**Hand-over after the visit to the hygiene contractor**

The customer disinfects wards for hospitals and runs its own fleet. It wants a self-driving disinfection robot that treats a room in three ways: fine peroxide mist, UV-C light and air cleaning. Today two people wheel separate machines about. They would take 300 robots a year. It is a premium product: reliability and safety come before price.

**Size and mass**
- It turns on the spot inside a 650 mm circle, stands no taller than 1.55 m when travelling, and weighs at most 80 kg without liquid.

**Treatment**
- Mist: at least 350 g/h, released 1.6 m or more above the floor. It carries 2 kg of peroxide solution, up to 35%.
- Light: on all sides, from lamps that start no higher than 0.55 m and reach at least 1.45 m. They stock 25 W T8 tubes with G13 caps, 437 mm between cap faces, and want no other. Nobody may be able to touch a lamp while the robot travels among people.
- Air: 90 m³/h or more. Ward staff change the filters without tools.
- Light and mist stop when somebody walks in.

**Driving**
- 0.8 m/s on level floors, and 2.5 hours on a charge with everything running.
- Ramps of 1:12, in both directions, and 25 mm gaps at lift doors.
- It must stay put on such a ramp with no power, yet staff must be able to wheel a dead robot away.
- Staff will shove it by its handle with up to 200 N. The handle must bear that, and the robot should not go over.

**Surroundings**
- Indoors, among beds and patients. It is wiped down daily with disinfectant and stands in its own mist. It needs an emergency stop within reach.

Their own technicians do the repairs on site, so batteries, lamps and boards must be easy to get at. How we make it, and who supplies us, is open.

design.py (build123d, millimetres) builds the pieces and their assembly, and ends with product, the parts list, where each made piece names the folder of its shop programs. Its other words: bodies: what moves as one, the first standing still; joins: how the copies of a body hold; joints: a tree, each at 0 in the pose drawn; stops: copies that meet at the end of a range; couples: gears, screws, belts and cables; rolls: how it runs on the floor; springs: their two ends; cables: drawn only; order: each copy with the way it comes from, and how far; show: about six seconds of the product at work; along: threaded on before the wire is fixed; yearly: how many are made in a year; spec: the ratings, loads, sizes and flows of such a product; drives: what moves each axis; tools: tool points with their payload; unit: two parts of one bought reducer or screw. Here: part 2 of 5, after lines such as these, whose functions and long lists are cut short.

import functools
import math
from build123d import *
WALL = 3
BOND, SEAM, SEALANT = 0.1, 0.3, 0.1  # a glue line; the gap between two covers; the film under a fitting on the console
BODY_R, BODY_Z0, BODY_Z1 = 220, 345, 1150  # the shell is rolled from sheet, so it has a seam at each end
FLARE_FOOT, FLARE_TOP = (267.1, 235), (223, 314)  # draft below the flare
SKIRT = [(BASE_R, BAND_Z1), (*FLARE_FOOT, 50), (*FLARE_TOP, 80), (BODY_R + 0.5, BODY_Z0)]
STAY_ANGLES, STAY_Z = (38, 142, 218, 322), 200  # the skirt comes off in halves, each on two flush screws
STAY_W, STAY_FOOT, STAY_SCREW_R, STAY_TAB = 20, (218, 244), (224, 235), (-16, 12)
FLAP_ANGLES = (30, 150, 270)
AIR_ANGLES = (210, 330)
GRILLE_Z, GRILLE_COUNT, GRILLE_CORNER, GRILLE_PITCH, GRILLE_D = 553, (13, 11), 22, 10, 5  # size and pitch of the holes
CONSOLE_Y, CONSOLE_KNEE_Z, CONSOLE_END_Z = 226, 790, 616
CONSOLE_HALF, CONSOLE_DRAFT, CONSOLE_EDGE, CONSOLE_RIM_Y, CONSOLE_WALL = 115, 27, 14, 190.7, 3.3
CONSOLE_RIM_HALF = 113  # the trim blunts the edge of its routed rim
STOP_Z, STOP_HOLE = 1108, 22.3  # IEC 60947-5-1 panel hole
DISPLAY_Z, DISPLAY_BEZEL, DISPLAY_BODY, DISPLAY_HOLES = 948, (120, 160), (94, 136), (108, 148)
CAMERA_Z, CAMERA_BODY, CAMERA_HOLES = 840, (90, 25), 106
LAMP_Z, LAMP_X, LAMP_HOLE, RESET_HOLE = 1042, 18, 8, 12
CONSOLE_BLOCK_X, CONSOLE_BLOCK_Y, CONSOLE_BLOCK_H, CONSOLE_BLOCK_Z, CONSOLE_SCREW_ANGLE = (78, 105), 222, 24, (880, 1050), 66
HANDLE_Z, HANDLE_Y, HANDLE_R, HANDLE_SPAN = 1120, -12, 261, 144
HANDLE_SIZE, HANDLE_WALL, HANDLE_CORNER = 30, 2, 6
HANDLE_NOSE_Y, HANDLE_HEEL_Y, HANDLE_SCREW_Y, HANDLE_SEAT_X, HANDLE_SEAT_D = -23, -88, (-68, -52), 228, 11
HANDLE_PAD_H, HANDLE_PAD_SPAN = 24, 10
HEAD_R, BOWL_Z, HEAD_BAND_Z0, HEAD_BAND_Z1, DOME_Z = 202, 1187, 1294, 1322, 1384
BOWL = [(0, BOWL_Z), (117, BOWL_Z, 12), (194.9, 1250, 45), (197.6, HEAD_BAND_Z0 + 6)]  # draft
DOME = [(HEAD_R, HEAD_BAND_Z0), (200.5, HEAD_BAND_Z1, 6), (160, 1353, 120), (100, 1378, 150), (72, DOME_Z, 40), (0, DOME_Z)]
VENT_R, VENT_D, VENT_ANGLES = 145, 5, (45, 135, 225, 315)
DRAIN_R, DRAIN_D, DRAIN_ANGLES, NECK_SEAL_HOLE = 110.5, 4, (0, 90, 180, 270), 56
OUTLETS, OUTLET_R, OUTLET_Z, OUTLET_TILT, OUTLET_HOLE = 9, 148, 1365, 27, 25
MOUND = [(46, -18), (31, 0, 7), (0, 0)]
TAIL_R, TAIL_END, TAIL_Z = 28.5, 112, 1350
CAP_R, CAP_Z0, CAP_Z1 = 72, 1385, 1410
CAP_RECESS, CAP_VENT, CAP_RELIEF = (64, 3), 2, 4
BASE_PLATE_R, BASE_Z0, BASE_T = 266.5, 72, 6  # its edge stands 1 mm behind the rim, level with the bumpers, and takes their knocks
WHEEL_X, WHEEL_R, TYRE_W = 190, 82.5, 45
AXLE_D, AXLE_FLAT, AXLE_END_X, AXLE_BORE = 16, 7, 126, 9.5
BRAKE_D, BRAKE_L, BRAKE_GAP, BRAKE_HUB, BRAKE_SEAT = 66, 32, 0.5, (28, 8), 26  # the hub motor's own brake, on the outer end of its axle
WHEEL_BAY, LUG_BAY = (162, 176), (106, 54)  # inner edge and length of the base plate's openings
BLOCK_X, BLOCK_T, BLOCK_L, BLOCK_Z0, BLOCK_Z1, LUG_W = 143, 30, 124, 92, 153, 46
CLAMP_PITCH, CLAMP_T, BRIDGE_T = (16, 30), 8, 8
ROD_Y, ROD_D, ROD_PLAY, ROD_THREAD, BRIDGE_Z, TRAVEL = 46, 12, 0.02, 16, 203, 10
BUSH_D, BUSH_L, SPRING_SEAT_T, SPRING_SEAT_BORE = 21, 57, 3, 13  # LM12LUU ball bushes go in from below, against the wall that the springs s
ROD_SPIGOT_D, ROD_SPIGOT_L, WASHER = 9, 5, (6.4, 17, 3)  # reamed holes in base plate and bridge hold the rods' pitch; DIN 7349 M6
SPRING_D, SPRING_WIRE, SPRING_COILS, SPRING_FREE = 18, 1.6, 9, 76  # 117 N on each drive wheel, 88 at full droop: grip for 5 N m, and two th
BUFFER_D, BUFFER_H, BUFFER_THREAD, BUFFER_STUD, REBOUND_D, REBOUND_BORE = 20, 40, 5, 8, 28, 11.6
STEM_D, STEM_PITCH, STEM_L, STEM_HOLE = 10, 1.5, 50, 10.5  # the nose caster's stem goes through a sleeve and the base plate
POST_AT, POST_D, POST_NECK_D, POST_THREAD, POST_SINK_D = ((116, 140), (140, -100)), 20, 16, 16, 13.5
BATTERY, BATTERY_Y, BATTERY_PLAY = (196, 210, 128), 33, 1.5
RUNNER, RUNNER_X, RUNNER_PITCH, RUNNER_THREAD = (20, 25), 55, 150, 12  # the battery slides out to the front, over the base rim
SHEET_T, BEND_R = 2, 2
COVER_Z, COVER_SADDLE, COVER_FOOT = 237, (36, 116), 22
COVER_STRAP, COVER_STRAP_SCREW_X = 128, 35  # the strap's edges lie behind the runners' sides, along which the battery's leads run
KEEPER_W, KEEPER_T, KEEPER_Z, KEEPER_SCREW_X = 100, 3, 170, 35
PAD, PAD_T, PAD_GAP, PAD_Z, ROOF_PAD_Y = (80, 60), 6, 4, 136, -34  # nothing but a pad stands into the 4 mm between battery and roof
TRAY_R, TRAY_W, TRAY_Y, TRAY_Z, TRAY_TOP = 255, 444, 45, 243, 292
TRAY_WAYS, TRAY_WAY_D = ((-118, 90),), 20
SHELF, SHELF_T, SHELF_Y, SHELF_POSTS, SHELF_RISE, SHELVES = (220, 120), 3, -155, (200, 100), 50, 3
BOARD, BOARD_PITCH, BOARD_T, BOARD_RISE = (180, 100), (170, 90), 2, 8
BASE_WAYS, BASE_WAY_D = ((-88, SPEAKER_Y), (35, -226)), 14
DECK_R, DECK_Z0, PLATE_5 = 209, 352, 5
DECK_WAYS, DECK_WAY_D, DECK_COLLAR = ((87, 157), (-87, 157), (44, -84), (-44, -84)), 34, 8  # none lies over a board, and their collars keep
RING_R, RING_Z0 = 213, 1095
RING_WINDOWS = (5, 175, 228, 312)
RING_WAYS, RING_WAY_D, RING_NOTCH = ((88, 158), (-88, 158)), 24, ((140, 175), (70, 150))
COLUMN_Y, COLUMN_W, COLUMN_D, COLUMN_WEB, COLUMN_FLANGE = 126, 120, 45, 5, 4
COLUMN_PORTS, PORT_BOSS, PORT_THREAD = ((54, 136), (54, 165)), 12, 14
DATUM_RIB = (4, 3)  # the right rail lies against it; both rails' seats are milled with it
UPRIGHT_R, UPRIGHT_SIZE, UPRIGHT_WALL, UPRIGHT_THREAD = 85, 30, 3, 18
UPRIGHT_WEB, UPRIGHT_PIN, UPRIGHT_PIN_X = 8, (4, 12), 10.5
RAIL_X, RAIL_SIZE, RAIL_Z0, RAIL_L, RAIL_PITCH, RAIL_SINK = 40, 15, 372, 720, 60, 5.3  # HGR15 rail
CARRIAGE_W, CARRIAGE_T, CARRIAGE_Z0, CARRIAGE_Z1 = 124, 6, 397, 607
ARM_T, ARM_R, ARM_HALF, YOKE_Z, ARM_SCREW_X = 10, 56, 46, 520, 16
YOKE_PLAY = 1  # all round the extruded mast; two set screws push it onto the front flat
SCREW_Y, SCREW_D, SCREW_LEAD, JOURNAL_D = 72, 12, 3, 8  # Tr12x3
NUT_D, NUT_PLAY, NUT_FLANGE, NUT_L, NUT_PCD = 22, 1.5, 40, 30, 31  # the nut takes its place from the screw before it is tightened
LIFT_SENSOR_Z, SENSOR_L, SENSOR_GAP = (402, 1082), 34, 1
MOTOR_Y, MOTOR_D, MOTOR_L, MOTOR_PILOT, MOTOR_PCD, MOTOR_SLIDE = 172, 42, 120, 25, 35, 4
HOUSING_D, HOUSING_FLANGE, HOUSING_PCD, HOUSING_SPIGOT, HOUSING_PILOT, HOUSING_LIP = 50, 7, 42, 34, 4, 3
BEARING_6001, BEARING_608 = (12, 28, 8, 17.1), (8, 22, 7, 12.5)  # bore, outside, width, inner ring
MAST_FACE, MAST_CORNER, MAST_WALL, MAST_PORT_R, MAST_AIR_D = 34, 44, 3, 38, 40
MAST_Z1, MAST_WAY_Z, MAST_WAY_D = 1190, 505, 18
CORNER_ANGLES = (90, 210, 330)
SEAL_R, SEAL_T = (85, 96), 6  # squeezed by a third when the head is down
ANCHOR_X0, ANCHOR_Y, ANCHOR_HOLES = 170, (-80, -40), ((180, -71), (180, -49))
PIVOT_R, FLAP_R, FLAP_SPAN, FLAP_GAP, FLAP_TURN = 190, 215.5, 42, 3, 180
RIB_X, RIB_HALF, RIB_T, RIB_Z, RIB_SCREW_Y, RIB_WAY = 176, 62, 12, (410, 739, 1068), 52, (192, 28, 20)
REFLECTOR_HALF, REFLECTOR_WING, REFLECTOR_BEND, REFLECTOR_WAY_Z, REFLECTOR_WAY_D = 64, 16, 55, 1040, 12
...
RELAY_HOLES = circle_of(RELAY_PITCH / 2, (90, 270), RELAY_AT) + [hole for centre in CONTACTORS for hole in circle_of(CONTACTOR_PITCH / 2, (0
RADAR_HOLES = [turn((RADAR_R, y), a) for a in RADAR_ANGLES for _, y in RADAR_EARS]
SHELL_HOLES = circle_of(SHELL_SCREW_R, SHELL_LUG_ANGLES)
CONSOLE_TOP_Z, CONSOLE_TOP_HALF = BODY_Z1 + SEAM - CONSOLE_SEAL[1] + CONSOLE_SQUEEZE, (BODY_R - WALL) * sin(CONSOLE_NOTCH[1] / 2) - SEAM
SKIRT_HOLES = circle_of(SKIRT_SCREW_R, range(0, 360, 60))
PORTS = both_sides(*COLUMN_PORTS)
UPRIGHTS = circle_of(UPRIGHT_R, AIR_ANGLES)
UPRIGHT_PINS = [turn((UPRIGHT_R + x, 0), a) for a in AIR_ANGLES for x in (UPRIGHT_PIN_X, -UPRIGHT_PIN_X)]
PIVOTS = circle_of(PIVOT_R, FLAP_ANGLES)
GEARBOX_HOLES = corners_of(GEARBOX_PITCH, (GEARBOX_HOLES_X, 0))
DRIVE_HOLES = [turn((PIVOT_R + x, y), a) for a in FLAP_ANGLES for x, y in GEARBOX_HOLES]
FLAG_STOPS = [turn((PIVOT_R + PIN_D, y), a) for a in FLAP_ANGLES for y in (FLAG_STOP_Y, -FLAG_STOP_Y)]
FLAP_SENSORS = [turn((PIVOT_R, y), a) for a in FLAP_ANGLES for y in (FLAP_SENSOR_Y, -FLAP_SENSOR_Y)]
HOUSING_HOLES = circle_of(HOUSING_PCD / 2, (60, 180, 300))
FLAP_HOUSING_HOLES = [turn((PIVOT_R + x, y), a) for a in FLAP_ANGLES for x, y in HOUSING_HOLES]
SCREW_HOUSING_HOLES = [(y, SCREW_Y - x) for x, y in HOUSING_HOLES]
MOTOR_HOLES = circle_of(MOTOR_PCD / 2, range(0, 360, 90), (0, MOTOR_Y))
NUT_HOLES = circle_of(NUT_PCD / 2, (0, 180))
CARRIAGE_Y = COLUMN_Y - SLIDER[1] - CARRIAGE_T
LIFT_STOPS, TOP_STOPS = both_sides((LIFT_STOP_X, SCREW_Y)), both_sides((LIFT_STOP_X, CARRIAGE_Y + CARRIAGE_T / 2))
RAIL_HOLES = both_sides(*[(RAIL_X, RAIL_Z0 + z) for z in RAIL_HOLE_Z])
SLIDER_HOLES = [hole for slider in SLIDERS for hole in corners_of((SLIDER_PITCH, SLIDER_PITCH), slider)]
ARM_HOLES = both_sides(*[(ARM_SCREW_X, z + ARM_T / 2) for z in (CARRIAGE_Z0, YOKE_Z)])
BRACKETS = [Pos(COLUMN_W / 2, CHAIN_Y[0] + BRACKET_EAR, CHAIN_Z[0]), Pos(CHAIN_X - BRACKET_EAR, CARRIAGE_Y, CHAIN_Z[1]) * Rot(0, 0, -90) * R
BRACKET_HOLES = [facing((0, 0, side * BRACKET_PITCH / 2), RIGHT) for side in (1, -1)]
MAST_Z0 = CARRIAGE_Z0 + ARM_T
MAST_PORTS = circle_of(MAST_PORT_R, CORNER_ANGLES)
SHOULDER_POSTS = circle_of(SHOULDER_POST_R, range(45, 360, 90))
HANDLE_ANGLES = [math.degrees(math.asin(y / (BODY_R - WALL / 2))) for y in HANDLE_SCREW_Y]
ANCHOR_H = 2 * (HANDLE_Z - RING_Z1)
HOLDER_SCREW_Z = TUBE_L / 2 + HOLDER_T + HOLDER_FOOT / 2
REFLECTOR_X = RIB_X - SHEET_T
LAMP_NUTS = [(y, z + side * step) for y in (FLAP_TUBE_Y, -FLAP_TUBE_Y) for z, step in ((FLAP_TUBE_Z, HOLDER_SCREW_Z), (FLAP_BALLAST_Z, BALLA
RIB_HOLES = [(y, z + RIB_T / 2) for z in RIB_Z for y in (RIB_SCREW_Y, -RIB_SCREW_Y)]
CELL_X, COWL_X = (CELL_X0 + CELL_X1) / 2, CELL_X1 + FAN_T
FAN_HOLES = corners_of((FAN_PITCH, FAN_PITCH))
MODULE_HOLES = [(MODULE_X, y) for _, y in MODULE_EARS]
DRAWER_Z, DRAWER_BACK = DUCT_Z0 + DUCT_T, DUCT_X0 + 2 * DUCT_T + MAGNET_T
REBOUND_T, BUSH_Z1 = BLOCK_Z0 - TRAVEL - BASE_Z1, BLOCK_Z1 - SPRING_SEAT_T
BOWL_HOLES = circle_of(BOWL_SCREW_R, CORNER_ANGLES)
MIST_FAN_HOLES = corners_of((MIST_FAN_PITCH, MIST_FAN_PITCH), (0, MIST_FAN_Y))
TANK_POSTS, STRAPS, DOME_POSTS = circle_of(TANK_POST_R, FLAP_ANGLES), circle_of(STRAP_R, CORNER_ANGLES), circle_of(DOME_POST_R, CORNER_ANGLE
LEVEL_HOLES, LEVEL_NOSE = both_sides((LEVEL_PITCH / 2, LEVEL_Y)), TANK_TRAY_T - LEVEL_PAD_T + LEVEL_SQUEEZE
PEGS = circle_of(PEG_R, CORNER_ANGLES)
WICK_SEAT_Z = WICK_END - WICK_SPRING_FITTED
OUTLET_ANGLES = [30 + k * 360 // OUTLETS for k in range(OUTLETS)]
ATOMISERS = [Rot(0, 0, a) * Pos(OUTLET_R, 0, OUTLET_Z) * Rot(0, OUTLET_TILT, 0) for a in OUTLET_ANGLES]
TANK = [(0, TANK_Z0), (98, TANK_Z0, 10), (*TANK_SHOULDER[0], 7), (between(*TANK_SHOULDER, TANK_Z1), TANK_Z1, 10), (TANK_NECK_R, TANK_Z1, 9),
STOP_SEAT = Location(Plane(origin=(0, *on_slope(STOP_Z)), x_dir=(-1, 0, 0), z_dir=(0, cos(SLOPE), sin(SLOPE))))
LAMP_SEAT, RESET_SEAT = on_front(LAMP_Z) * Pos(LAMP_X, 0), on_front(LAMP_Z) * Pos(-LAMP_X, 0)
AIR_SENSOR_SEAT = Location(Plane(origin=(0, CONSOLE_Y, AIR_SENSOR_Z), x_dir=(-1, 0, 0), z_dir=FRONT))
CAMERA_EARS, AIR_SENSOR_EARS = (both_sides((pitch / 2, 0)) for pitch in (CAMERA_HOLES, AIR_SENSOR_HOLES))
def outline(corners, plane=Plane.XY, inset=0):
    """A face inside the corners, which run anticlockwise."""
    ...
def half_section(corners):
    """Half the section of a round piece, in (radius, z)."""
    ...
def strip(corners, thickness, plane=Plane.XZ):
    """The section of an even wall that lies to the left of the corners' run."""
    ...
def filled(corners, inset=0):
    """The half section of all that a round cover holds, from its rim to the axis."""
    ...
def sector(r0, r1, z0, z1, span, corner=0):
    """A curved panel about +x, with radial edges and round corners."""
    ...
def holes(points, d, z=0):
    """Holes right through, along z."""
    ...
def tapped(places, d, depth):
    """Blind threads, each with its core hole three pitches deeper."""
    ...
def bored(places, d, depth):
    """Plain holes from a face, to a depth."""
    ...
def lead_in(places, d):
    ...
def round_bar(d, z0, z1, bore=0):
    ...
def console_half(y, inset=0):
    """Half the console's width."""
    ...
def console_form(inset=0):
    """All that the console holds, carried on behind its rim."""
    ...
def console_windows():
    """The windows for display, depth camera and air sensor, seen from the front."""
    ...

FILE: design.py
def make_console():
    """Its sides end on the shell; its sloping top runs on between the edges of the shell's notch, up to the shoulder."""
    with BuildPart() as console:
        add(console_form())
        add(console_form(CONSOLE_WALL), mode=Mode.SUBTRACT)
        with BuildSketch():
            with Locations((0, CONSOLE_RIM_Y)):
                Rectangle(2 * CONSOLE_RIM_HALF, BODY_R, align=(Align.CENTER, Align.MIN))
                Rectangle(2 * CONSOLE_TOP_HALF, BODY_R)
        extrude(amount=CONSOLE_TOP_Z, mode=Mode.INTERSECT)
        add(round_bar(2 * (BODY_R + BOND), BODY_Z0, CONSOLE_KNEE_Z), mode=Mode.SUBTRACT)
        extrude(console_windows(), 300, both=True, mode=Mode.SUBTRACT)
        bored([STOP_SEAT], STOP_HOLE, CONSOLE_WALL)
        bored([LAMP_SEAT], LAMP_HOLE, CONSOLE_WALL)
        bored([RESET_SEAT], RESET_HOLE, CONSOLE_WALL)
        bored([on_front(DISPLAY_Z) * Pos(x, y) for x, y in corners_of(DISPLAY_HOLES)], CLEAR[3], CONSOLE_WALL)
        bored([on_front(CAMERA_Z) * Pos(x, y) for x, y in CAMERA_EARS], CLEAR[3], CONSOLE_WALL)
        bored([AIR_SENSOR_SEAT * Pos(x, y) for x, y in AIR_SENSOR_EARS], CLEAR[3], CONSOLE_WALL)
    return console.part


def make_console_block():
    """Bonded to the console's side wall; it lies on the shell, and takes a screw from inside."""
    (x0, x1), inset = CONSOLE_BLOCK_X, CONSOLE_WALL + BOND
    with BuildPart() as block:
        with BuildSketch() as plan:
            add(outline([(x0, CONSOLE_RIM_Y), *[(console_half(y, inset), y) for y in (CONSOLE_RIM_Y, CONSOLE_BLOCK_Y)], (x0, CONSOLE_BLOCK_Y)]))
            Rectangle(2 * x1, 4 * BODY_R, mode=Mode.INTERSECT)
            Circle(BODY_R, mode=Mode.SUBTRACT)
            fillet(plan.vertices(), 1)
        extrude(amount=CONSOLE_BLOCK_H / 2, both=True)
        bored([on_round(BODY_R, CONSOLE_SCREW_ANGLE, 0) * Rot(180, 0, 0)], PILOT_D, 12)
    return block.part


def make_handle_bar():
    with BuildPart() as bar:
        with BuildSketch(Plane.XZ.rotated((0, 0, 270 - HANDLE_SPAN / 2))):
            with Locations((HANDLE_R, 0)):
                RectangleRounded(HANDLE_SIZE, HANDLE_SIZE, HANDLE_CORNER)
                RectangleRounded(HANDLE_SIZE - 2 * HANDLE_WALL, HANDLE_SIZE - 2 * HANDLE_WALL, HANDLE_CORNER - HANDLE_WALL, mode=Mode.SUBTRACT)
        revolve(axis=Axis.Z, revolution_arc=HANDLE_SPAN)
    return bar.part


def handle_mount_plan(run_on=0):
    """The right mount from above, from the end of the bar to well inside the body."""
    def on_bar(side, on):
        x, y = turn((HANDLE_R + side * HANDLE_SIZE / 2, on), HANDLE_SPAN / 2 - 90)
        return x, y + HANDLE_Y

    return outline([(190, HANDLE_HEEL_Y), on_bar(-1, -run_on), on_bar(1, -run_on), (*on_bar(1, 22), 14), (BODY_R - 13, HANDLE_NOSE_Y + 15), (190, HANDLE_NOSE_Y + 15)])


def make_handle_mount():
    with BuildPart() as mount:
        extrude(handle_mount_plan(), HANDLE_SIZE / 2, both=True)
        fillet([e for e in mount.edges() if abs(e.center().Z) > 1 and e.center().X > BODY_R and e.center().Y > HANDLE_HEEL_Y], HANDLE_CORNER)
        Cylinder(BODY_R, 2 * HANDLE_SIZE, mode=Mode.SUBTRACT)
        with Locations(*[facing((HANDLE_SEAT_X, y, 0), (1, 0, 0)) for y in HANDLE_SCREW_Y]):
            Hole(CLEAR[6] / 2, HANDLE_SIZE)
            Cylinder(HANDLE_SEAT_D / 2, 2 * HANDLE_SIZE, align=ON_FLOOR, mode=Mode.SUBTRACT)
    return mount.part


def make_handle_pad():
    """Fills a window in the shell, so that the handle's screws clamp metal only."""
    half = (HANDLE_ANGLES[1] - HANDLE_ANGLES[0]) / 2
    with BuildPart() as pad:
        add(sector(BODY_R - WALL, BODY_R, -HANDLE_PAD_H / 2, HANDLE_PAD_H / 2, HANDLE_PAD_SPAN, 3))
        bored([facing(turn((BODY_R + 1, 0, 0), a), turn((1, 0, 0), a)) for a in (half, -half)], CLEAR[8], 2 * WALL)
    return pad.part


def make_head_bowl():
    with BuildPart() as bowl:
        revolve(strip(BOWL, WALL), Axis.Z)
        holes([(0, 0)], 2 * BOWL_HOLE_R, BOWL_Z)
        holes(BOWL_HOLES, CLEAR[4], BOWL_Z)
        holes(circle_of(VENT_R, VENT_ANGLES), VENT_D, BOWL_Z)
        holes(circle_of(DRAIN_R, DRAIN_ANGLES), DRAIN_D, BOWL_Z)  # a leak leaves here, below the head plate's top and outside the head seal
    return bowl.part


def dome_form(inset=0):
    """All that the dome holds, with its nine drop-shaped mounds."""
    with BuildPart() as mound:
        revolve(filled(MOUND, inset), Axis.Z)
    with BuildPart() as tail:
        reach, radius = TAIL_END - CAP_R, TAIL_R - inset
        revolve(outline([(-reach, 0), (radius, 0), (radius, radius, radius - 1), (-reach, radius)], Plane.XY.rotated((-90, 0, 0))), Axis.X)
    with BuildPart() as form:
        revolve(filled([(between(*DOME[:2], HEAD_BAND_Z0 - 5.6), HEAD_BAND_Z0 - 5.6), *DOME[1:]], inset), Axis.Z)
        with Locations(*ATOMISERS):
            add(mound.part)
        with Locations(*[Rot(0, 0, a) * Pos(TAIL_END, 0, TAIL_Z) for a in OUTLET_ANGLES]):
            add(tail.part)
    return form.part


def make_head_dome():
    with BuildPart() as dome:
        add(dome_form())
        add(dome_form(WALL), mode=Mode.SUBTRACT)
        split(bisect_by=Plane.XY.offset(HEAD_BAND_Z0))
        bored(ATOMISERS, OUTLET_HOLE, WALL + 1)
        holes([(0, 0)], NECK_SEAL_HOLE, DOME_Z)
        holes(DOME_POSTS, CLEAR[4], DOME_Z)
    return dome.part


def make_filler_cap():
    height, seat = CAP_Z1 - CAP_Z0, TANK_NECK_Z - CAP_Z0
    with BuildPart() as cap:
        revolve(half_section([(CAP_RECESS[0], 0), (CAP_R, 0, -LEAD_IN), (CAP_R, height, 6), (CAP_VENT / 2, height), (CAP_VENT / 2, seat), (TANK_NECK_R + 0.3, seat),
                              (TANK_NECK_R + 0.3, seat - CAP_RELIEF), (TANK_NECK_R, seat - CAP_RELIEF), (TANK_NECK_R, CAP_RECESS[1]), CAP_RECESS]), Axis.Z)
    return cap.part


# ================================================================ chassis
def make_base_plate():
    with BuildPart() as plate:
        with BuildSketch():
            Circle(BASE_PLATE_R)
            for edge, length in (WHEEL_BAY, LUG_BAY):
                with PolarLocations(edge + 60, 2):
                    RectangleRounded(120, length, 6, mode=Mode.SUBTRACT)
        extrude(amount=BASE_T)
        with Locations(*[facing((x, y, 0), DOWN) for x, y in POSTS]):
            CounterSinkHole(CLEAR[6] / 2, POST_SINK_D / 2, BASE_T, 90)
        holes(RODS, ROD_SPIGOT_D)  # H7
        holes(BASE_WAYS, BASE_WAY_D)
        holes(RUNNER_HOLES, CLEAR[4])
        holes(CASTER_HOLES, 6)
        holes([NOSE_CASTER], STEM_HOLE)
        holes(KEEPER_HOLES, 5)
        holes(HANGERS + COVER_HOLES + STAY_HOLES + SHELF_HOLES + DRIVER_HOLES + CONTACT_HOLES, 4)
        holes(SPEAKER_HOLES, 3)
    return plate.part


def axle_block_outline():
    """The axle block seen along the axle, with the seat that stands 0.5 short of the axle's flat."""
    top, shoulder, foot, seat = BLOCK_Z1 - WHEEL_R, BLOCK_Z0 - WHEEL_R, 0.5 - AXLE_FLAT, AXLE_D + 0.04
    with BuildSketch(Plane.YZ) as face:
        add(outline([(-LUG_W / 2, foot), (LUG_W / 2, foot), (LUG_W / 2, shoulder, 7), (BLOCK_L / 2, shoulder, 2), (BLOCK_L / 2, top, 2),
                     (-BLOCK_L / 2, top, 2), (-BLOCK_L / 2, shoulder, 2), (-LUG_W / 2, shoulder, 7)]))
        with Locations((0, -AXLE_D / 2)):
            SlotCenterToCenter(AXLE_D, seat, rotation=90, mode=Mode.SUBTRACT)
    return face.sketch


def make_axle_block():
    seats = [facing((0, y, BLOCK_Z0 - WHEEL_R), DOWN) for y in (ROD_Y, -ROD_Y)]
    with BuildPart() as block:
        extrude(axle_block_outline(), BLOCK_T / 2, both=True)
        bored(seats, SPRING_SEAT_BORE, BLOCK_Z1 - BLOCK_Z0)
        bored(seats, BUSH_D, BUSH_Z1 - BLOCK_Z0)
        lead_in(seats, BUSH_D)
        tapped([facing((x, y, 0.5 - AXLE_FLAT), DOWN) for x, y in corners_of(CLAMP_PITCH)], 5, 13)
    return block.part


def make_axle_clamp():
    with BuildPart() as clamp:
        with BuildSketch():
            RectangleRounded(BLOCK_T, LUG_W, 3)
        extrude(amount=CLAMP_T)
        holes(corners_of(CLAMP_PITCH), CLEAR[5])
    return clamp.part


def rod_section(stock=0):
    """stock: what is left on its round faces for grinding."""
    r, spigot, length = (ROD_D - ROD_PLAY) / 2 + stock, (ROD_SPIGOT_D - ROD_PLAY) / 2 + stock, BRIDGE_Z - BASE_Z1
    return [(0, -ROD_SPIGOT_L), (spigot, -ROD_SPIGOT_L, -LEAD_IN - stock), (spigot, 0), (r, 0, -0.3 - stock), (r, length, -0.3 - stock), (spigot, length),
            (spigot, length + ROD_SPIGOT_L, -LEAD_IN - stock), (0, length + ROD_SPIGOT_L)]


def make_guide_rod():
    with BuildPart() as rod:
        revolve(half_section(rod_section()), Axis.Z)
        tapped([facing((0, 0, -ROD_SPIGOT_L), DOWN), Pos(0, 0, BRIDGE_Z - BASE_Z1 + ROD_SPIGOT_L)], 6, ROD_THREAD)
    return rod.part


def make_bridge():
    with BuildPart() as bridge:
        with BuildSketch():
            SlotCenterToCenter(2 * ROD_Y, BLOCK_T, rotation=90)
        extrude(amount=BRIDGE_T)
        holes([(0, ROD_Y), (0, -ROD_Y)], ROD_SPIGOT_D)  # H7
        holes([(0, 0)], BUFFER_THREAD)
    return bridge.part


def make_wheel_spring():
    """The room that the coil takes as fitted"""
    with BuildPart() as spring:
        add(round_bar(SPRING_D, 0, BRIDGE_Z - BLOCK_Z1, SPRING_D - 2 * SPRING_WIRE))
    return spring.part


def make_rebound_ring():
    with BuildPart() as ring:
        add(round_bar(REBOUND_D, 0, REBOUND_T, REBOUND_BORE))
    return ring.part


def make_deck_post():
    shoulder, length = TRAY_Z - BASE_Z1, DECK_Z0 - BASE_Z1
    with BuildPart() as post:
        revolve(half_section([(0, 0), (POST_D / 2, 0, -LEAD_IN), (POST_D / 2, shoulder), (POST_NECK_D / 2, shoulder), (POST_NECK_D / 2, length, -LEAD_IN), (0, length)]), Axis.Z)
        tapped([facing((0, 0, 0), DOWN), Pos(0, 0, length)], 6, POST_THREAD)
    return post.part


def make_skirt_stay():
    """About +x: a foot with two screws, a leg, and a tab that lies on the skirt."""
    tab = [(between(SKIRT[0], FLARE_FOOT, STAY_Z + rise) - WALL - STAY_SAG - 0.01, STAY_Z + rise) for rise in STAY_TAB]
    outer = BEND_R + SHEET_T
    with BuildPart() as stay:
        extrude(strip([(STAY_FOOT[0], BASE_Z1), (STAY_FOOT[1], BASE_Z1, outer), (*tab[0], outer), tab[1]], SHEET_T), STAY_W / 2, both=True)
        bored([(r, 0, BASE_Z1 + SHEET_T) for r in STAY_SCREW_R], CLEAR[4], SHEET_T)
        bored([on_cone(SKIRT[0], FLARE_FOOT, 0, STAY_Z)], CLINCH[4][0], 2 * WALL + SHEET_T)
    return stay.part

def make_battery_runner():
    with BuildPart() as runner:
        Box(RUNNER[0], BATTERY[1], RUNNER[1], align=ON_FLOOR)
        tapped([facing((0, side * RUNNER_PITCH / 2, 0), DOWN) for side in (1, -1)], 4, RUNNER_THREAD)
    return runner.part


def make_battery_cover():
    """A tunnel that is open to the front: a saddle over the battery, and a strap down its back; z = 0 is its top."""
    foot, outer = BASE_Z1 + SHEET_T - COVER_Z, BEND_R + SHEET_T
    strap = [(COVER_SADDLE[1], 0), (COVER_BACK, 0, outer), (COVER_BACK, foot, BEND_R), (COVER_BACK - COVER_FOOT, foot)]
    leg = [(COVER_SIDE + COVER_FOOT, foot), (COVER_SIDE, foot, BEND_R), (COVER_SIDE, 0, outer)]
    with BuildPart() as cover:
        extrude(strip(strap, SHEET_T, Plane.YZ), COVER_STRAP / 2, both=True)
        extrude(strip([*leg, *[(-x, *rest) for x, *rest in leg[::-1]]], SHEET_T, Plane.XZ.offset(-COVER_SADDLE[0])), COVER_SADDLE[1] - COVER_SADDLE[0], dir=FRONT)
        holes(COVER_HOLES, CLEAR[4])
        holes(TRAY_HOLES + ROUTER_HOLES, STANDOFF_D)
    return cover.part


def make_battery_clamp():
    """Shuts the tunnel, and holds the battery between two foam pads."""
    with BuildPart() as clamp:
        extrude(strip([(KEEPER_Y, KEEPER_Z), (KEEPER_Y, BASE_Z1, 2 * KEEPER_T), (KEEPER_Y + COVER_FOOT + KEEPER_T, BASE_Z1)], KEEPER_T, Plane.YZ), KEEPER_W / 2, both=True)
        holes(KEEPER_HOLES, CLEAR[5])
    return clamp.part


def make_battery_pad():
    with BuildPart() as pad:
        with BuildSketch():
            RectangleRounded(*PAD, 5)
        extrude(amount=PAD_T)
    return pad.part


def make_lidar_tray():
    """The black floor and back of the lidar slot."""
    with BuildPart() as tray:
        extrude(strip([(TRAY_Y, TRAY_TOP - TRAY_Z), (TRAY_Y, 0, BEND_R + SHEET_T), (TRAY_R + 5, 0)], SHEET_T, Plane.YZ), TRAY_W / 2, both=True)
        Cylinder(TRAY_R, 2 * TRAY_TOP, mode=Mode.INTERSECT)
        holes([p for p in POSTS if p[1] > TRAY_Y], POST_NECK_D + 0.6)
        holes(TRAY_HOLES, CLEAR[4])
        holes(LIDAR_HOLES, CLEAR[3])
        holes(TRAY_WAYS, TRAY_WAY_D)
    return tray.part


def make_shelf():
    with BuildPart() as shelf:
        with BuildSketch():
            RectangleRounded(*SHELF, 6)
            with GridLocations(36, 0, 4, 1):
                SlotOverall(70, 20, rotation=90, mode=Mode.SUBTRACT)
        extrude(amount=SHELF_T)
        holes(corners_of(SHELF_POSTS), CLEAR[4])
        holes(corners_of(BOARD_PITCH), 3)
    return shelf.part


def make_base_board():
    """The bare board of the power stage, and of the lift and flap controller."""
    with BuildPart() as board:
        with BuildSketch():
            Rectangle(*BOARD)
        extrude(amount=BOARD_T)
        holes(corners_of(BOARD_PITCH), 3.2)
    return board.part


def make_power_board():
    pegs = {(POWER_REAR[name] + side * pitch / 2, depth - BOARD[1] / 2) if name in POWER_REAR else (depth - BOARD[0] / 2, POWER_LEFT[name] + side * pitch / 2)
            for name, (depth, pitch) in SOCKET_PEGS.items() for side in (1, -1)}
    with BuildPart() as board:
        add(make_base_board())
        holes(sorted(pegs), SOCKET_PEG_D)
    return board.part


def make_motion_board():
    return make_base_board()


# ================================================================ tower and lift
def make_deck():
    with BuildPart() as deck:
        with BuildSketch():
            Circle(DECK_R)
            for spots, d in (([(0, MOTOR_Y)], MOTOR_PILOT + 0.3), (MOTOR_HOLES, CLEAR[4])):  # the motor slides to tension its belt
                with Locations(*spots):
                    SlotCenterToCenter(MOTOR_SLIDE, d, rotation=90, mode=Mode.SUBTRACT)
        extrude(amount=PLATE_5)
        holes(POSTS + PORTS, CLEAR[6])
        holes(UPRIGHTS, CLEAR[8])
        holes(DRIVE_HOLES, CLEAR[4])
        holes(PIVOTS, BEARING_6001[1] - 4)
        holes([(0, SCREW_Y)], BEARING_608[1] - 3)
        holes(DECK_WAYS, DECK_WAY_D)
        holes(SKIRT_HOLES + SCREW_HOUSING_HOLES + RELAY_HOLES, 4)
        holes(UPRIGHT_PINS, UPRIGHT_PIN[0])
        holes(LIFT_STOPS, BUFFER_THREAD)
        holes(FLAP_SENSORS, 8)  # M8x1
        holes(FLAG_STOPS, PIN_D)
    return deck.part


def make_top_ring():
    with BuildPart() as ring:
        with BuildSketch():
            Circle(RING_R)
            for width, y in RING_NOTCH:  # the console's fittings pass here
                with Locations((0, y + 50)):
                    RectangleRounded(width, 100, 6, mode=Mode.SUBTRACT)
            add(mast_outline(-2.5), mode=Mode.SUBTRACT)
            with PolarLocations(MAST_FACE + TUBE_RISE - 4, 3, FLAP_ANGLES[0]):
                RectangleRounded(56, HOLDER_W + 22, 12, mode=Mode.SUBTRACT)
            with Locations(*[Rot(0, 0, a) for a in RING_WINDOWS]):
                with Locations((150, 0)):
                    RectangleRounded(64, 64, 14, mode=Mode.SUBTRACT)
        extrude(amount=PLATE_5)
        holes(PORTS, CLEAR[6])
        holes(UPRIGHTS, CLEAR[8])
        holes(PIVOTS + [(0, SCREW_Y)], HOUSING_SPIGOT + 0.3)
        holes(RING_WAYS, RING_WAY_D)
        holes(FLAP_HOUSING_HOLES + SCREW_HOUSING_HOLES + SHOULDER_POSTS + TOP_STOPS + SHELL_HOLES, 4)
        holes(RADAR_HOLES, 3)
        holes(both_sides(*ANCHOR_HOLES), 5)
    return ring.part


def column_section(stock=0):
    """The lift column's extrusion: a channel with four screw ports and a datum rib. stock: what is left on the rib and the rails' seats for milling."""
    x, y0, y1, datum = COLUMN_W / 2, COLUMN_Y, COLUMN_Y + COLUMN_D, RAIL_X + RAIL_SIZE / 2
    with BuildSketch() as section:
        add(outline([(-x, y0, 1), (x, y0, 1), (x, y1, 1), (x - COLUMN_FLANGE, y1), (x - COLUMN_FLANGE, y0 + COLUMN_WEB), (COLUMN_FLANGE - x, y0 + COLUMN_WEB), (COLUMN_FLANGE - x, y1), (-x, y1, 1)]))
        with Locations(*PORTS):
            RectangleRounded(PORT_BOSS, PORT_BOSS, 1)
            Circle((6 - PITCH[6]) / 2, mode=Mode.SUBTRACT)
        with Locations((datum + DATUM_RIB[0], y0)):
            Rectangle(DATUM_RIB[0] + stock, DATUM_RIB[1], align=(Align.MAX, Align.MAX))
        if stock:
            with Locations(*both_sides((RAIL_X, y0))):
                Rectangle(RAIL_SIZE, 2 * stock)
    return section.sketch


def make_lift_column():
    with BuildPart() as column:
        extrude(Pos(0, 0, DECK_Z1) * column_section(), RING_Z0 - DECK_Z1, dir=UP)
        bored([facing((x, y, z), way) for x, y in PORTS for z, way in ((DECK_Z1, DOWN), (RING_Z0, UP))], 6, PORT_THREAD)
        for d, spots in ((4, RAIL_HOLES), (8, [(0, z) for z in LIFT_SENSOR_Z]), (12, ARM_HOLES)):  # rails; M8x1 sensors; ways for the key
            bored([facing((x, COLUMN_Y, z), REAR) for x, z in spots], d, COLUMN_WEB)
        bored([BRACKETS[0] * hole for hole in BRACKET_HOLES], 3, COLUMN_FLANGE)
    return column.part


def upright_section():
    """A square extrusion with a web that carries its screw port, its two pins and the duct's screws."""
    with BuildSketch() as section:
        RectangleRounded(UPRIGHT_SIZE, UPRIGHT_SIZE, 2)
        RectangleRounded(UPRIGHT_SIZE - 2 * UPRIGHT_WALL, UPRIGHT_SIZE - 2 * UPRIGHT_WALL, 1, mode=Mode.SUBTRACT)
        Rectangle(UPRIGHT_SIZE - UPRIGHT_WALL, UPRIGHT_WEB)
        Circle(7)
        Circle((8 - PITCH[8]) / 2, mode=Mode.SUBTRACT)
    return section.sketch


def make_upright():
    with BuildPart() as upright:
        extrude(Pos(0, 0, DECK_Z1) * upright_section(), RING_Z0 - DECK_Z1, dir=UP)
        bored([facing((0, 0, DECK_Z1), DOWN), Pos(0, 0, RING_Z0)], 8, UPRIGHT_THREAD)
        bored([facing((x, 0, DECK_Z1), DOWN) for x in (UPRIGHT_PIN_X, -UPRIGHT_PIN_X)], UPRIGHT_PIN[0], UPRIGHT_PIN[1] - PLATE_5 + 2)
        tapped([facing((UPRIGHT_SIZE / 2, 0, z), (1, 0, 0)) for z in DUCT_SCREW_Z], 4, 6.5)
    return upright.part


def make_carriage_plate():
    """Stands in x and z, with its rear face at y = 0."""
    height, middle = CARRIAGE_Z1 - CARRIAGE_Z0, (CARRIAGE_Z0 + CARRIAGE_Z1) / 2
    with BuildPart() as plate:
        with BuildSketch(Plane.XZ):
            with Locations((0, middle)):
                RectangleRounded(CARRIAGE_W, height, 3)
            with Locations((0, middle - 18)):
                RectangleRounded(70, 44, 10, mode=Mode.SUBTRACT)
        extrude(amount=-CARRIAGE_T)
        bored([facing((x, 0, z), REAR) for x, z in ARM_HOLES], CLEAR[4], CARRIAGE_T)
        bored([Pos(0, -CARRIAGE_Y) * BRACKETS[1] * hole for hole in BRACKET_HOLES], 3, CARRIAGE_T)
        with Locations(*[facing((x, 0, z), REAR) for x, z in SLIDER_HOLES]):
            CounterSinkHole(CLEAR[4] / 2, SINK_D / 2, CARRIAGE_T, 90)
    return plate.part


def mast_outline(inset=0):
    """The mast's six sides: three wide ones for the tubes, three narrow ones between."""
    face, corner = MAST_FACE - inset, MAST_CORNER - inset
    half = (2 * face - corner) / math.sqrt(3)
    return outline([(*turn((corner, side * half), a), 2) for a in CORNER_ANGLES for side in (-1, 1)])


def mast_section():
    with BuildSketch() as section:
        add(mast_outline())
        add(mast_outline(MAST_WALL), mode=Mode.SUBTRACT)
        with Locations(*MAST_PORTS):
            Circle(5.5)
            Circle((5 - PITCH[5]) / 2, mode=Mode.SUBTRACT)
    return section.sketch


def make_mast():
    taps = [z + side * step for z, step in ((MAST_TUBE_Z, HOLDER_SCREW_Z), (MAST_BALLAST_Z, BALLAST_PITCH / 2)) for side in (1, -1)]
    on_face = lambda a, z: facing(turn((MAST_FACE, 0, z), a), turn((1, 0, 0), a))
    with BuildPart() as mast:
        extrude(Pos(0, 0, MAST_Z0) * mast_section(), MAST_Z1 - MAST_Z0, dir=UP)
        bored([facing((x, y, z), way) for x, y in MAST_PORTS for z, way in ((MAST_Z0, DOWN), (MAST_Z1, UP))], 5, PORT_THREAD)
        bored([on_face(a, z) for a in FLAP_ANGLES for z in taps], 3, MAST_WALL)
        bored([on_face(a, MAST_WAY_Z) for a in FLAP_ANGLES], MAST_WAY_D, MAST_WALL)
    return mast.part


def arm_outline():
    """What the mast's foot and yoke share: a round back and a tongue to the carriage plate."""
    with BuildSketch() as arm:
        Circle(ARM_R)
        add(outline([(-ARM_HALF, 0), (ARM_HALF, 0), (ARM_HALF, CARRIAGE_Y, -8), (-ARM_HALF, CARRIAGE_Y, -8)]))
        fillet([v for v in arm.vertices() if 0 < v.Y < ARM_R], 20)
    return arm.sketch


def arm_threads():
    tapped([facing((x, CARRIAGE_Y, ARM_T / 2), FRONT) for x in (ARM_SCREW_X, -ARM_SCREW_X)], 4, 9)


def make_mast_foot():
    with BuildPart() as foot:
        extrude(arm_outline(), ARM_T, dir=UP)
        holes([(0, SCREW_Y)], NUT_D + NUT_PLAY)
        lead_in([facing((0, SCREW_Y, 0), DOWN)], NUT_D + NUT_PLAY)
        holes([(0, 0)], MAST_AIR_D)  # the mist fan draws its air here
        holes(MAST_PORTS, CLEAR[5])
        holes([(x, y + SCREW_Y) for x, y in NUT_HOLES], 4)
        arm_threads()
    return foot.part


def make_mast_yoke():
    with BuildPart() as yoke:
        extrude(arm_outline(), ARM_T, dir=UP)
        extrude(Pos(0, -YOKE_PLAY) * mast_outline(-YOKE_PLAY), ARM_T, dir=UP, mode=Mode.SUBTRACT)
        chamfer(yoke.faces().sort_by(Axis.Z)[-1].inner_wires()[0].edges(), LEAD_IN)
        holes([(0, SCREW_Y)], NUT_D + NUT_PLAY)
        bored([facing(turn((ARM_R, 0, ARM_T / 2), a), turn((1, 0, 0), a)) for a in AIR_ANGLES], 5, ARM_R - MAST_CORNER + 1)
        arm_threads()
    return yoke.part


def bearing_housing(bearing, count, pilot):
    """A flanged seat that opens downward; z = 0 is the face that lies on its plate."""
    seat, floor = bearing[1] / 2 - 0.008, count * bearing[2] - pilot  # N7
    top, lip = floor + HOUSING_LIP, bearing[1] / 2 - 1.5
    below = [(seat, -pilot, -LEAD_IN), (HOUSING_SPIGOT / 2, -pilot, -LEAD_IN), (HOUSING_SPIGOT / 2, 0)] if pilot else [(seat, 0, -LEAD_IN)]
    above = [(lip + 5.5, HOUSING_FLANGE), (lip + 5.5, top, -LEAD_IN)] if top > HOUSING_FLANGE else []
    with BuildPart() as housing:
        revolve(half_section([*below, (HOUSING_D / 2, 0), (HOUSING_D / 2, HOUSING_FLANGE, -LEAD_IN), *above, (lip, max(top, HOUSING_FLANGE)), (lip, floor), (seat, floor)]), Axis.Z)
        holes(HOUSING_HOLES, CLEAR[4])
    return housing.part


def make_screw_foot_housing():
    return bearing_housing(BEARING_608, 2, 0)


def make_screw_head_housing():
    return bearing_housing(BEARING_608, 1, HOUSING_PILOT)


def make_flap_housing():
    return bearing_housing(BEARING_6001, 1, HOUSING_PILOT)


def make_handle_anchor():
    with BuildPart() as anchor:
        with BuildSketch():
            add(outline([(ANCHOR_X0, ANCHOR_Y[0], 3), (BODY_R, ANCHOR_Y[0]), (BODY_R, ANCHOR_Y[1]), (ANCHOR_X0, ANCHOR_Y[1], 3)]))
            Circle(BODY_R - WALL - 0.05, mode=Mode.INTERSECT)
        extrude(amount=ANCHOR_H / 2, both=True)
        holes(ANCHOR_HOLES, CLEAR[5])
        tapped([facing((BODY_R, y, 0), (1, 0, 0)) for y in HANDLE_SCREW_Y], 6, 29)
    return anchor.part


def make_head_seal():
    with BuildPart() as seal:
        add(round_bar(2 * SEAL_R[1], 0, SEAL_T, 2 * SEAL_R[0]))
    return seal.part


# ================================================================ flaps
def make_drive_block():
    """Seat of the lower flap bearing, between deck and gearmotor; z = 0 is its top, on the pivot's axis."""
    with BuildPart() as block:
        with BuildSketch():
            with Locations((DRIVE_X, 0)):
                RectangleRounded(*DRIVE_BLOCK[:2], 4)
        extrude(amount=-DRIVE_BLOCK[2])
        holes([(0, 0)], BEARING_6001[1] - 4)
        bored([(0, 0, 0)], BEARING_6001[1], BEARING_6001[2])
        lead_in([(0, 0, 0)], BEARING_6001[1])  # H7: the deck shuts the bearing in
        holes(GEARBOX_HOLES, CLEAR[4])
    return block.part


def lower_pivot_section():
    journal, collar, tang, top = PIVOT_D / 2 - 0.01, COLLAR_D / 2, TANG_D / 2 - 0.02, RIB_Z[0] + RIB_T  # slides into its bearing, and stands on the collar
    return [(0, TANG_Z[0]), (tang, TANG_Z[0], -LEAD_IN), (tang, TANG_Z[1]), (journal, TANG_Z[1], -LEAD_IN), (journal, DECK_Z0), (collar, DECK_Z0),
            (collar, RIB_Z[0]), (PIVOT_D / 2 - 0.01, RIB_Z[0]), (PIVOT_D / 2 - 0.01, top, -LEAD_IN), (0, top)]


def upper_pivot_section():
    journal, collar, shoulder, top = PIVOT_D / 2 - 0.01, COLLAR_D / 2, RING_Z1 - HOUSING_PILOT - 0.5, RING_Z1 + HOUSING_FLANGE + 2
    return [(PIVOT_BORE / 2, RIB_Z[2]), (journal, RIB_Z[2], -LEAD_IN), (journal, RIB_Z[2] + RIB_T), (collar, RIB_Z[2] + RIB_T), (collar, shoulder),
            (journal, shoulder), (journal, top, -LEAD_IN), (PIVOT_BORE / 2, top)]


def flat(x, z0, z1):
    """A flat on the side of a shaft that looks to -x."""
    with Locations((-x, 0, z0)):
        Box(COLLAR_D, COLLAR_D, z1 - z0, align=(Align.MAX, Align.CENTER, Align.MIN), mode=Mode.SUBTRACT)


def make_lower_pivot():
    with BuildPart() as pivot:
        revolve(half_section(lower_pivot_section()), Axis.Z)
        flat(TANG_FLAT, TANG_Z[0], TANG_Z[1] - 1)
        flat(PIVOT_FLAT, RIB_Z[0] + 1, RIB_Z[0] + RIB_T)
        bored([facing((0, COLLAR_D / 2, FLAG_Z), FRONT)], PIN_D, COLLAR_D)
    return pivot.part


def make_upper_pivot():
    with BuildPart() as pivot:
        revolve(half_section(upper_pivot_section()), Axis.Z)
        flat(PIVOT_FLAT, RIB_Z[2], RIB_Z[2] + RIB_T - 1)
    return pivot.part


def make_flap_rib():
    with BuildPart() as rib:
        with BuildSketch() as plan:
            Circle(FLAP_R - WALL - BOND)
            add(outline([(RIB_X, -RIB_HALF), (BODY_R, -RIB_HALF), (BODY_R, RIB_HALF), (RIB_X, RIB_HALF)]), mode=Mode.INTERSECT)
            fillet(plan.vertices(), 2)
        extrude(amount=RIB_T)
        holes([(PIVOT_R, 0)], PIVOT_D)  # H7
        lead_in([(PIVOT_R, 0, RIB_T)], PIVOT_D)
        holes([(RIB_WAY[0], side * RIB_WAY[1]) for side in (1, -1)], RIB_WAY[2])
        tapped([facing((RIB_X, y, RIB_T / 2), (-1, 0, 0)) for y in (RIB_SCREW_Y, -RIB_SCREW_Y)], 4, 10)
        bored([facing((RIB_X, 0, RIB_T / 2), (-1, 0, 0))], 5, PIVOT_R - RIB_X)  # set screw
    return rib.part


def make_reflector():
    z0, z1 = RIB_Z[0], RIB_Z[2] + RIB_T
    tip = (RIB_X - REFLECTOR_WING * sin(REFLECTOR_BEND), REFLECTOR_HALF + REFLECTOR_WING * cos(REFLECTOR_BEND))
    trough = [(tip[0], -tip[1]), (RIB_X, -REFLECTOR_HALF, BEND_R + SHEET_T), (RIB_X, REFLECTOR_HALF, BEND_R + SHEET_T), tip]
    keyways = [(0, z + RIB_T / 2) for z in (RIB_Z[0], RIB_Z[2])]
    with BuildPart() as reflector:
        extrude(strip(trough, SHEET_T, Plane.XY.offset(z0)), z1 - z0, dir=UP)
        for d, spots in ((CLINCH[3][0], LAMP_NUTS), (CLEAR[4], RIB_HOLES), (CLEAR[5], keyways), (REFLECTOR_WAY_D, [(0, REFLECTOR_WAY_Z)])):
            bored([facing((REFLECTOR_X, y, z), (-1, 0, 0)) for y, z in spots], d, SHEET_T)
    return reflector.part


# ================================================================ air modules
def pan(x0, x1, width, z0, z1):
    """A floor at x0 with four walls folded up to x1, and a gap at each corner."""
    outer, y = 2 * DUCT_T, width / 2
    sides = [(x1, y), (x0, y, outer), (x0, -y, outer), (x1, -y)]
    ends = [(x1, z1), (x0, z1, outer), (x0, z0, outer), (x1, z0)]
    with BuildPart() as folded:
        extrude(strip(sides, DUCT_T, Plane.XY.offset((z0 + z1) / 2)), (z1 - z0) / 2 - outer - 0.5, both=True)
        extrude(strip(ends, DUCT_T), y - outer - 0.5, both=True)
    return folded.part


def make_air_duct():
    """A pan that opens outward. Its corners are closed, and sealed from inside, so that all air passes the filters."""
    root, y, height = DUCT_X0 + 4 * DUCT_T, DUCT_W / 2, DUCT_Z1 - DUCT_Z0
    with BuildPart() as duct:
        add(pan(DUCT_X0, DUCT_X1, DUCT_W, DUCT_Z0, DUCT_Z1))
        with Locations(*[(root, side * (y - DUCT_T / 2), DUCT_Z0 + height / 2) for side in (1, -1)]):
            Box(DUCT_X1 - root, DUCT_T, height - 2 * DUCT_T - 2 * CORNER_GAP, align=OUTWARD)
        with Locations((root, 0, DUCT_Z0 + DUCT_T / 2), (root, 0, DUCT_Z1 - DUCT_T / 2)):
            Box(DUCT_X1 - root, DUCT_W - 2 * DUCT_T, DUCT_T, align=OUTWARD)
        bored([facing((DUCT_X0, 0, z), (-1, 0, 0)) for z in DUCT_SCREW_Z], CLEAR[4], DUCT_T)
        bored([facing((CELL_X, side * y, z), (0, side, 0)) for z in CELL_SCREW_Z for side in (1, -1)], CLEAR[4], DUCT_T)
        bored([(x, y, DUCT_Z1) for x, y in MODULE_HOLES], PILOT_D, DUCT_T)
        bored([facing((DUCT_X0, DRAWER_SWITCH_Y, DRAWER_Z + DRAWER_H / 2), (-1, 0, 0))], DRAWER_SWITCH_D, DUCT_T)
        bored([(x, y, DUCT_Z1) for x, y, _ in DUCT_WAYS], DUCT_WAYS[0][2], DUCT_T)
    return duct.part


def make_fan_cowl():
    """Leads the grille's air to the fan, so that it draws from the room and not from the body."""
    reach = BODY_R - WALL - COWL_GAP
    with BuildPart() as cowl:
        add(pan(COWL_X, reach + 1, COWL, GRILLE_Z - COWL / 2, GRILLE_Z + COWL / 2))
        with Locations(*[(math.sqrt(reach ** 2 - (COWL / 2) ** 2), side * COWL / 2, GRILLE_Z) for side in (1, -1)]):
            Box(FAN_T, 3 * DUCT_T, COWL, align=OUTWARD, mode=Mode.SUBTRACT)
        Cylinder(reach, 4 * GRILLE_Z, mode=Mode.INTERSECT)
        for d, spots in ((0.95 * FAN, [(0, 0)]), (CLEAR[4], FAN_HOLES)):
            bored([facing((COWL_X, y, GRILLE_Z + z), (-1, 0, 0)) for y, z in spots], d, DUCT_T)
    return cowl.part


def make_filter_drawer():
    """A strip bent round the filters, with two tabs that lie on the panel."""
    y, inside = DRAWER_W / 2 - DUCT_T, BODY_R - WALL - BOND
    root, tip = (math.sqrt(inside ** 2 - v ** 2) for v in (y, y + DRAWER_TAB))
    half = [(DRAWER_BACK, y, DUCT_T), (root, y, 2 * DUCT_T), (tip, y + DRAWER_TAB)]
    with BuildPart() as drawer:
        extrude(strip([*[(x, -v, *r) for x, v, *r in half[::-1]], *half], DUCT_T, Plane.XY), DRAWER_H, dir=UP)
    return drawer.part


# ================================================================ head
def make_head_plate():
    """Bedded in sealant on the bowl's floor."""
    with BuildPart() as plate:
        Cylinder(HEAD_PLATE_R, PLATE_5, align=ON_FLOOR)
        holes(MAST_PORTS, CLEAR[5])
        holes([(0, MIST_FAN_Y)], MIST_FAN - 4)
        holes([HEAD_WAY[:2]], HEAD_WAY[2])
        holes(BOWL_HOLES + TANK_POSTS, 4)
        holes(MIST_FAN_HOLES, 3)
    return plate.part


def make_tank_tray():
    """Carries the tank, and keeps its drips out of the fan and the mast."""
    with BuildPart() as tray:
        with BuildSketch():
            Circle(TANK_POST_R + 9)
            with PolarLocations(STRAP_R - 15, 3, CORNER_ANGLES[0]):
                SlotCenterToCenter(30, 16)
        extrude(amount=TANK_TRAY_T)
        holes(TANK_POSTS, CLEAR[4])
        holes(STRAPS, 4)
        holes(PEGS, 6)
        holes([(0, LEVEL_Y)], LEVEL_D + 0.5)
        holes(LEVEL_HOLES, 3)
    return tray.part


def make_tank_clamp():
    with BuildPart() as clamp:
        with BuildSketch():
            Circle(TANK_CLAMP_R)
            with PolarLocations(STRAP_R - 25, 3, CORNER_ANGLES[0]):
                SlotCenterToCenter(50, 16)
        extrude(amount=TANK_CLAMP_T)
        holes([(0, 0)], 2 * TANK_NECK_R + 16)
        holes(STRAPS, CLEAR[4])
        holes(DOME_POSTS, 4)
    return clamp.part


def make_tank_pad():
    with BuildPart() as pad:
        add(round_bar(2 * TANK_PAD_R[1], 0, TANK_PAD_T, 2 * TANK_PAD_R[0]))
    return pad.part


def tank_form(corners, inset=0):
    """All that the tank holds, with the three dimples in its floor."""
    with BuildPart() as form:
        revolve(filled(corners, inset), Axis.Z)
        with Locations(*[(x, y, TANK_Z0 + DIMPLE_DEPTH - DIMPLE_R) for x, y in PEGS]):
            Sphere(DIMPLE_R + inset, mode=Mode.SUBTRACT)
    return form.part

def make_tank():
    with BuildPart() as tank:
        add(tank_form(TANK))
        add(tank_form(TANK, WALL), mode=Mode.SUBTRACT)
        bored([seat * Pos(0, 0, 1 - TANK_SEAT) for seat in ATOMISERS], TANK_HOLE, WALL + 2)
    return tank.part


def make_mist_board():
    with BuildPart() as board:
        add(round_bar(2 * MIST_BOARD_R[1], 0, BOARD_T, 2 * MIST_BOARD_R[0]))
        holes(DOME_POSTS, 4.3)
    return board.part


def cup_bore(z):
    return CUP_BORE_R + z * tan(0.6)


def make_atomiser_holder():
    """A cup for the mesh disc, with air slots in its floor and a socket for the wick tube; z = 0 lies on the dome."""
    socket, draft = WICK_TUBE_D / 2 - 0.02, 0.12
    with BuildPart() as holder:
        revolve(half_section([(WICK_D / 2 + 0.2, CUP_DEPTH), (socket, CUP_DEPTH), (socket + draft, CUP_SOCKET), (socket + 1.6, CUP_SOCKET), (socket + 1.8, CUP_DEPTH),
                              (CUP_R - draft, CUP_DEPTH), (CUP_R, 0), (CUP_FLANGE_R, 0), (CUP_FLANGE_R - draft, CUP_FLANGE_T, 1), (cup_bore(CUP_FLANGE_T), CUP_FLANGE_T),
                              (cup_bore(CUP_FLOOR), CUP_FLOOR), (DISC_D / 2 + 0.1, CUP_FLOOR), (DISC_D / 2 + 0.1, DISC_Z), (WICK_D / 2 + 0.2, DISC_Z)]), Axis.Z)
        slot = [(AIR_SLOT[0] + draft, CUP_DEPTH), (AIR_SLOT[1] - draft, CUP_DEPTH), (AIR_SLOT[1], CUP_FLOOR), (AIR_SLOT[0], CUP_FLOOR)]
        for start in (15, 135, 255):
            revolve(outline(slot, Plane.XZ.rotated((0, 0, start))), Axis.Z, 90, mode=Mode.SUBTRACT)
    return holder.part


def make_nozzle():
    """A ring heat-welded into the holder; three feet press the disc's ring on its seat and let the fan's air by."""
    with BuildPart() as nozzle:
        revolve(half_section([(NOZZLE_D / 2, NOZZLE_Z), (cup_bore(NOZZLE_Z) + 0.04, NOZZLE_Z, -0.3), (cup_bore(CUP_FLANGE_T) + 0.04, CUP_FLANGE_T), (NOZZLE_D / 2 + 1.5, CUP_FLANGE_T)]), Axis.Z)
        with Locations(*[Rot(0, 0, a) for a in (0, 120, 240)]):
            add(sector(DISC_D / 2 - 2, DISC_D / 2, DISC_Z + DISC_T - DISC_SQUEEZE, 0, 36))
    return nozzle.part


def make_wick_tube():
    with BuildPart() as tube:
        add(round_bar(WICK_TUBE_D, WICK_TUBE_END, CUP_DEPTH, WICK_TUBE_BORE))
    return tube.part


def make_wick_seat():
    """Shuts the wick tube's foot and carries the spring; its nose leads the tube into the tank's grommet."""
    r, spigot, pocket, draft = WICK_TUBE_D / 2, WICK_TUBE_BORE / 2, WICK_SPRING_D / 2 + 0.2, 0.05
    top, tip = WICK_TUBE_END + WICK_SEAT_SPIGOT, WICK_TUBE_END - WICK_SEAT_NOSE
    with BuildPart() as seat:
        revolve(half_section([(WICK_INLET_D / 2, tip), (r - WICK_SEAT_NOSE, tip), (r, WICK_TUBE_END), (spigot, WICK_TUBE_END), (spigot - draft, top), (pocket + draft, top),
                              (pocket, WICK_SEAT_Z), (WICK_INLET_D / 2 + draft, WICK_SEAT_Z)]), Axis.Z)
    return seat.part


def make_wick_spring():
    """The room that the coil takes as fitted"""
    with BuildPart() as spring:
        add(round_bar(WICK_SPRING_D, 0, WICK_SPRING_FITTED, WICK_SPRING_D - 2 * WICK_SPRING_WIRE))
    return spring.part


# ================================================================ bought parts
SOCKET_HEAD = {3: (5.5, 3, 2.5), 4: (7, 4, 3), 5: (8.5, 5, 4), 6: (10, 6, 5), 8: (13, 8, 6)}  # across, high, key
BUTTON_HEAD = {3: (5.7, 1.65, 2), 4: (7.6, 2.2, 2.5), 6: (10.5, 3.3, 4)}


def key_socket(z, across, depth):
    extrude(outline(circle_of(across / math.sqrt(3), range(0, 360, 60)), Plane.XY.offset(z)), -depth, mode=Mode.SUBTRACT)


@functools.cache
def make_screw(standard, d, length):
    with BuildPart() as screw:
        shank = [(0, -length), (d / 2, -length, -0.12 * d)]
        if standard == "ISO4762":
            across, high, key = SOCKET_HEAD[d]
            head = [(d / 2, 0), (across / 2, 0), (across / 2, high, -0.1 * d), (0, high)]
        elif standard == "ISO7380":
            across, high, key = BUTTON_HEAD[d]
            head = [(d / 2, 0), (across / 2, 0), (across / 2, 0.15 * high), (0.42 * across, 0.55 * high), (0.22 * across + 0.3, high), (0, high)]
        elif standard == "ISO10642":
            high, key, head = 0, 0.625 * d, [(d / 2, -0.62 * d), (1.12 * d, 0), (0, 0)]
        elif standard == "TAPPING":
            high, key, head, shank = 2.4, 2, [(d / 2, 0), (2.75, 0), (2.75, 2.4, -1), (0, 2.4)], [(0, -length), (0.3, -length), (d / 2, 2.3 - length)]
        else:
            high, key, head = 0, d / 2, [(d / 2, 0), (0, 0)]
        revolve(half_section(shank + head), Axis.Z)
        key_socket(high, key, 0.35 * d)
    return screw.part


@functools.cache
def make_spacer(d, length, stud):
    """A hexagon spacer with a stud below and a thread above."""
    with BuildPart() as spacer:
        extrude(outline(circle_of({3: 5.5, 4: 7}[d] / math.sqrt(3), range(0, 360, 60))), length)
        Cylinder(d / 2, stud, align=HANGING)
        bored([(0, 0, length)], d, min(length - 1, 10))
    return spacer.part


def make_clinch_nut(d):
    """z = 0 is the sheet's face."""
    hole, body, high = CLINCH[d]
    with BuildPart() as nut:
        revolve(half_section([(d / 2, -0.9), (hole / 2, -0.9), (hole / 2, 0), (body / 2, 0), (body / 2, high), (d / 2, high)]), Axis.Z)
    return nut.part


def make_standoff():
    """z = 0 is the sheet's far face, with which its head lies flush."""
    return round_bar(STANDOFF_D, 0, TRAY_Z - COVER_Z + SHEET_T, 4)


def make_lock_nut():
    """ISO 4035 M8x1."""
    with BuildPart() as nut:
        extrude(outline(circle_of(13 / math.sqrt(3), range(0, 360, 60))), 4)
        holes([(0, 0)], 8)
    return nut.part


def make_bearing(bearing, ring):
    bore, outside, width, inner = bearing
    return round_bar(inner, 0, width, bore) if ring == "inner" else round_bar(outside, 0, width, inner + 0.1)


def make_buffer(d, height, thread, stud):
    with BuildPart() as buffer:
        revolve(half_section([(0, -stud), (thread / 2, -stud), (thread / 2, 0), (d / 2, 0), (d / 2, height, 2), (0, height)]), Axis.Z)
    return buffer.part


def cased(size, ears=(), screw=3, ear_t=EAR_T):
    """A box that stands on z = 0, with an ear for each screw."""
    with BuildPart() as case:
        with BuildSketch():
            RectangleRounded(*size[:2], 3)
        extrude(amount=size[2])
        for x, y in ears:
            along_x = abs(x) > size[0] / 2
            with BuildSketch():
                with Locations((x / 2, y) if along_x else (x, y / 2)):
                    SlotCenterToCenter(abs(x if along_x else y), 2.5 * screw + 2, rotation=0 if along_x else 90)
            extrude(amount=ear_t)
        if ears:
            holes(ears, CLEAR[screw])
    return case.part


def brake_seat():
    """The axle's outer end, whose flat keeps the brake from turning."""
    with BuildPart() as seat:
        add(round_bar(AXLE_D, 0, BRAKE_Z + BRAKE_SEAT))
        with Locations((AXLE_FLAT, 0, BRAKE_Z + BRAKE_HUB[1])):
            Box(AXLE_D, AXLE_D, BRAKE_SEAT, align=(Align.MIN, Align.CENTER, Align.MIN), mode=Mode.SUBTRACT)
    return seat.part


def make_hub_stator():
    """Axle and wound stator of the hub motor, about z; the wheel's middle is z = 0."""
    end, r = AXLE_END_X - WHEEL_X, AXLE_D / 2
    with BuildPart() as stator:
        revolve(half_section([(AXLE_BORE / 2, end), (r, end, -LEAD_IN), (r, -13.9), (20, -13.9), (20, -3), (44, -3), (44, -12), (57, -12), (57, 12), (44, 12), (44, 3), (20, 3),
                              (20, 13.9), (r, 13.9), (r, 20), (0, 20), (0, end + 12), (AXLE_BORE / 2, end + 12)]), Axis.Z)
        with Locations((AXLE_FLAT, 0, end)):
            Box(AXLE_D, AXLE_D, BLOCK_T + 4, align=(Align.MIN, Align.CENTER, Align.MIN), mode=Mode.SUBTRACT)
        add(brake_seat())
    return stator.part
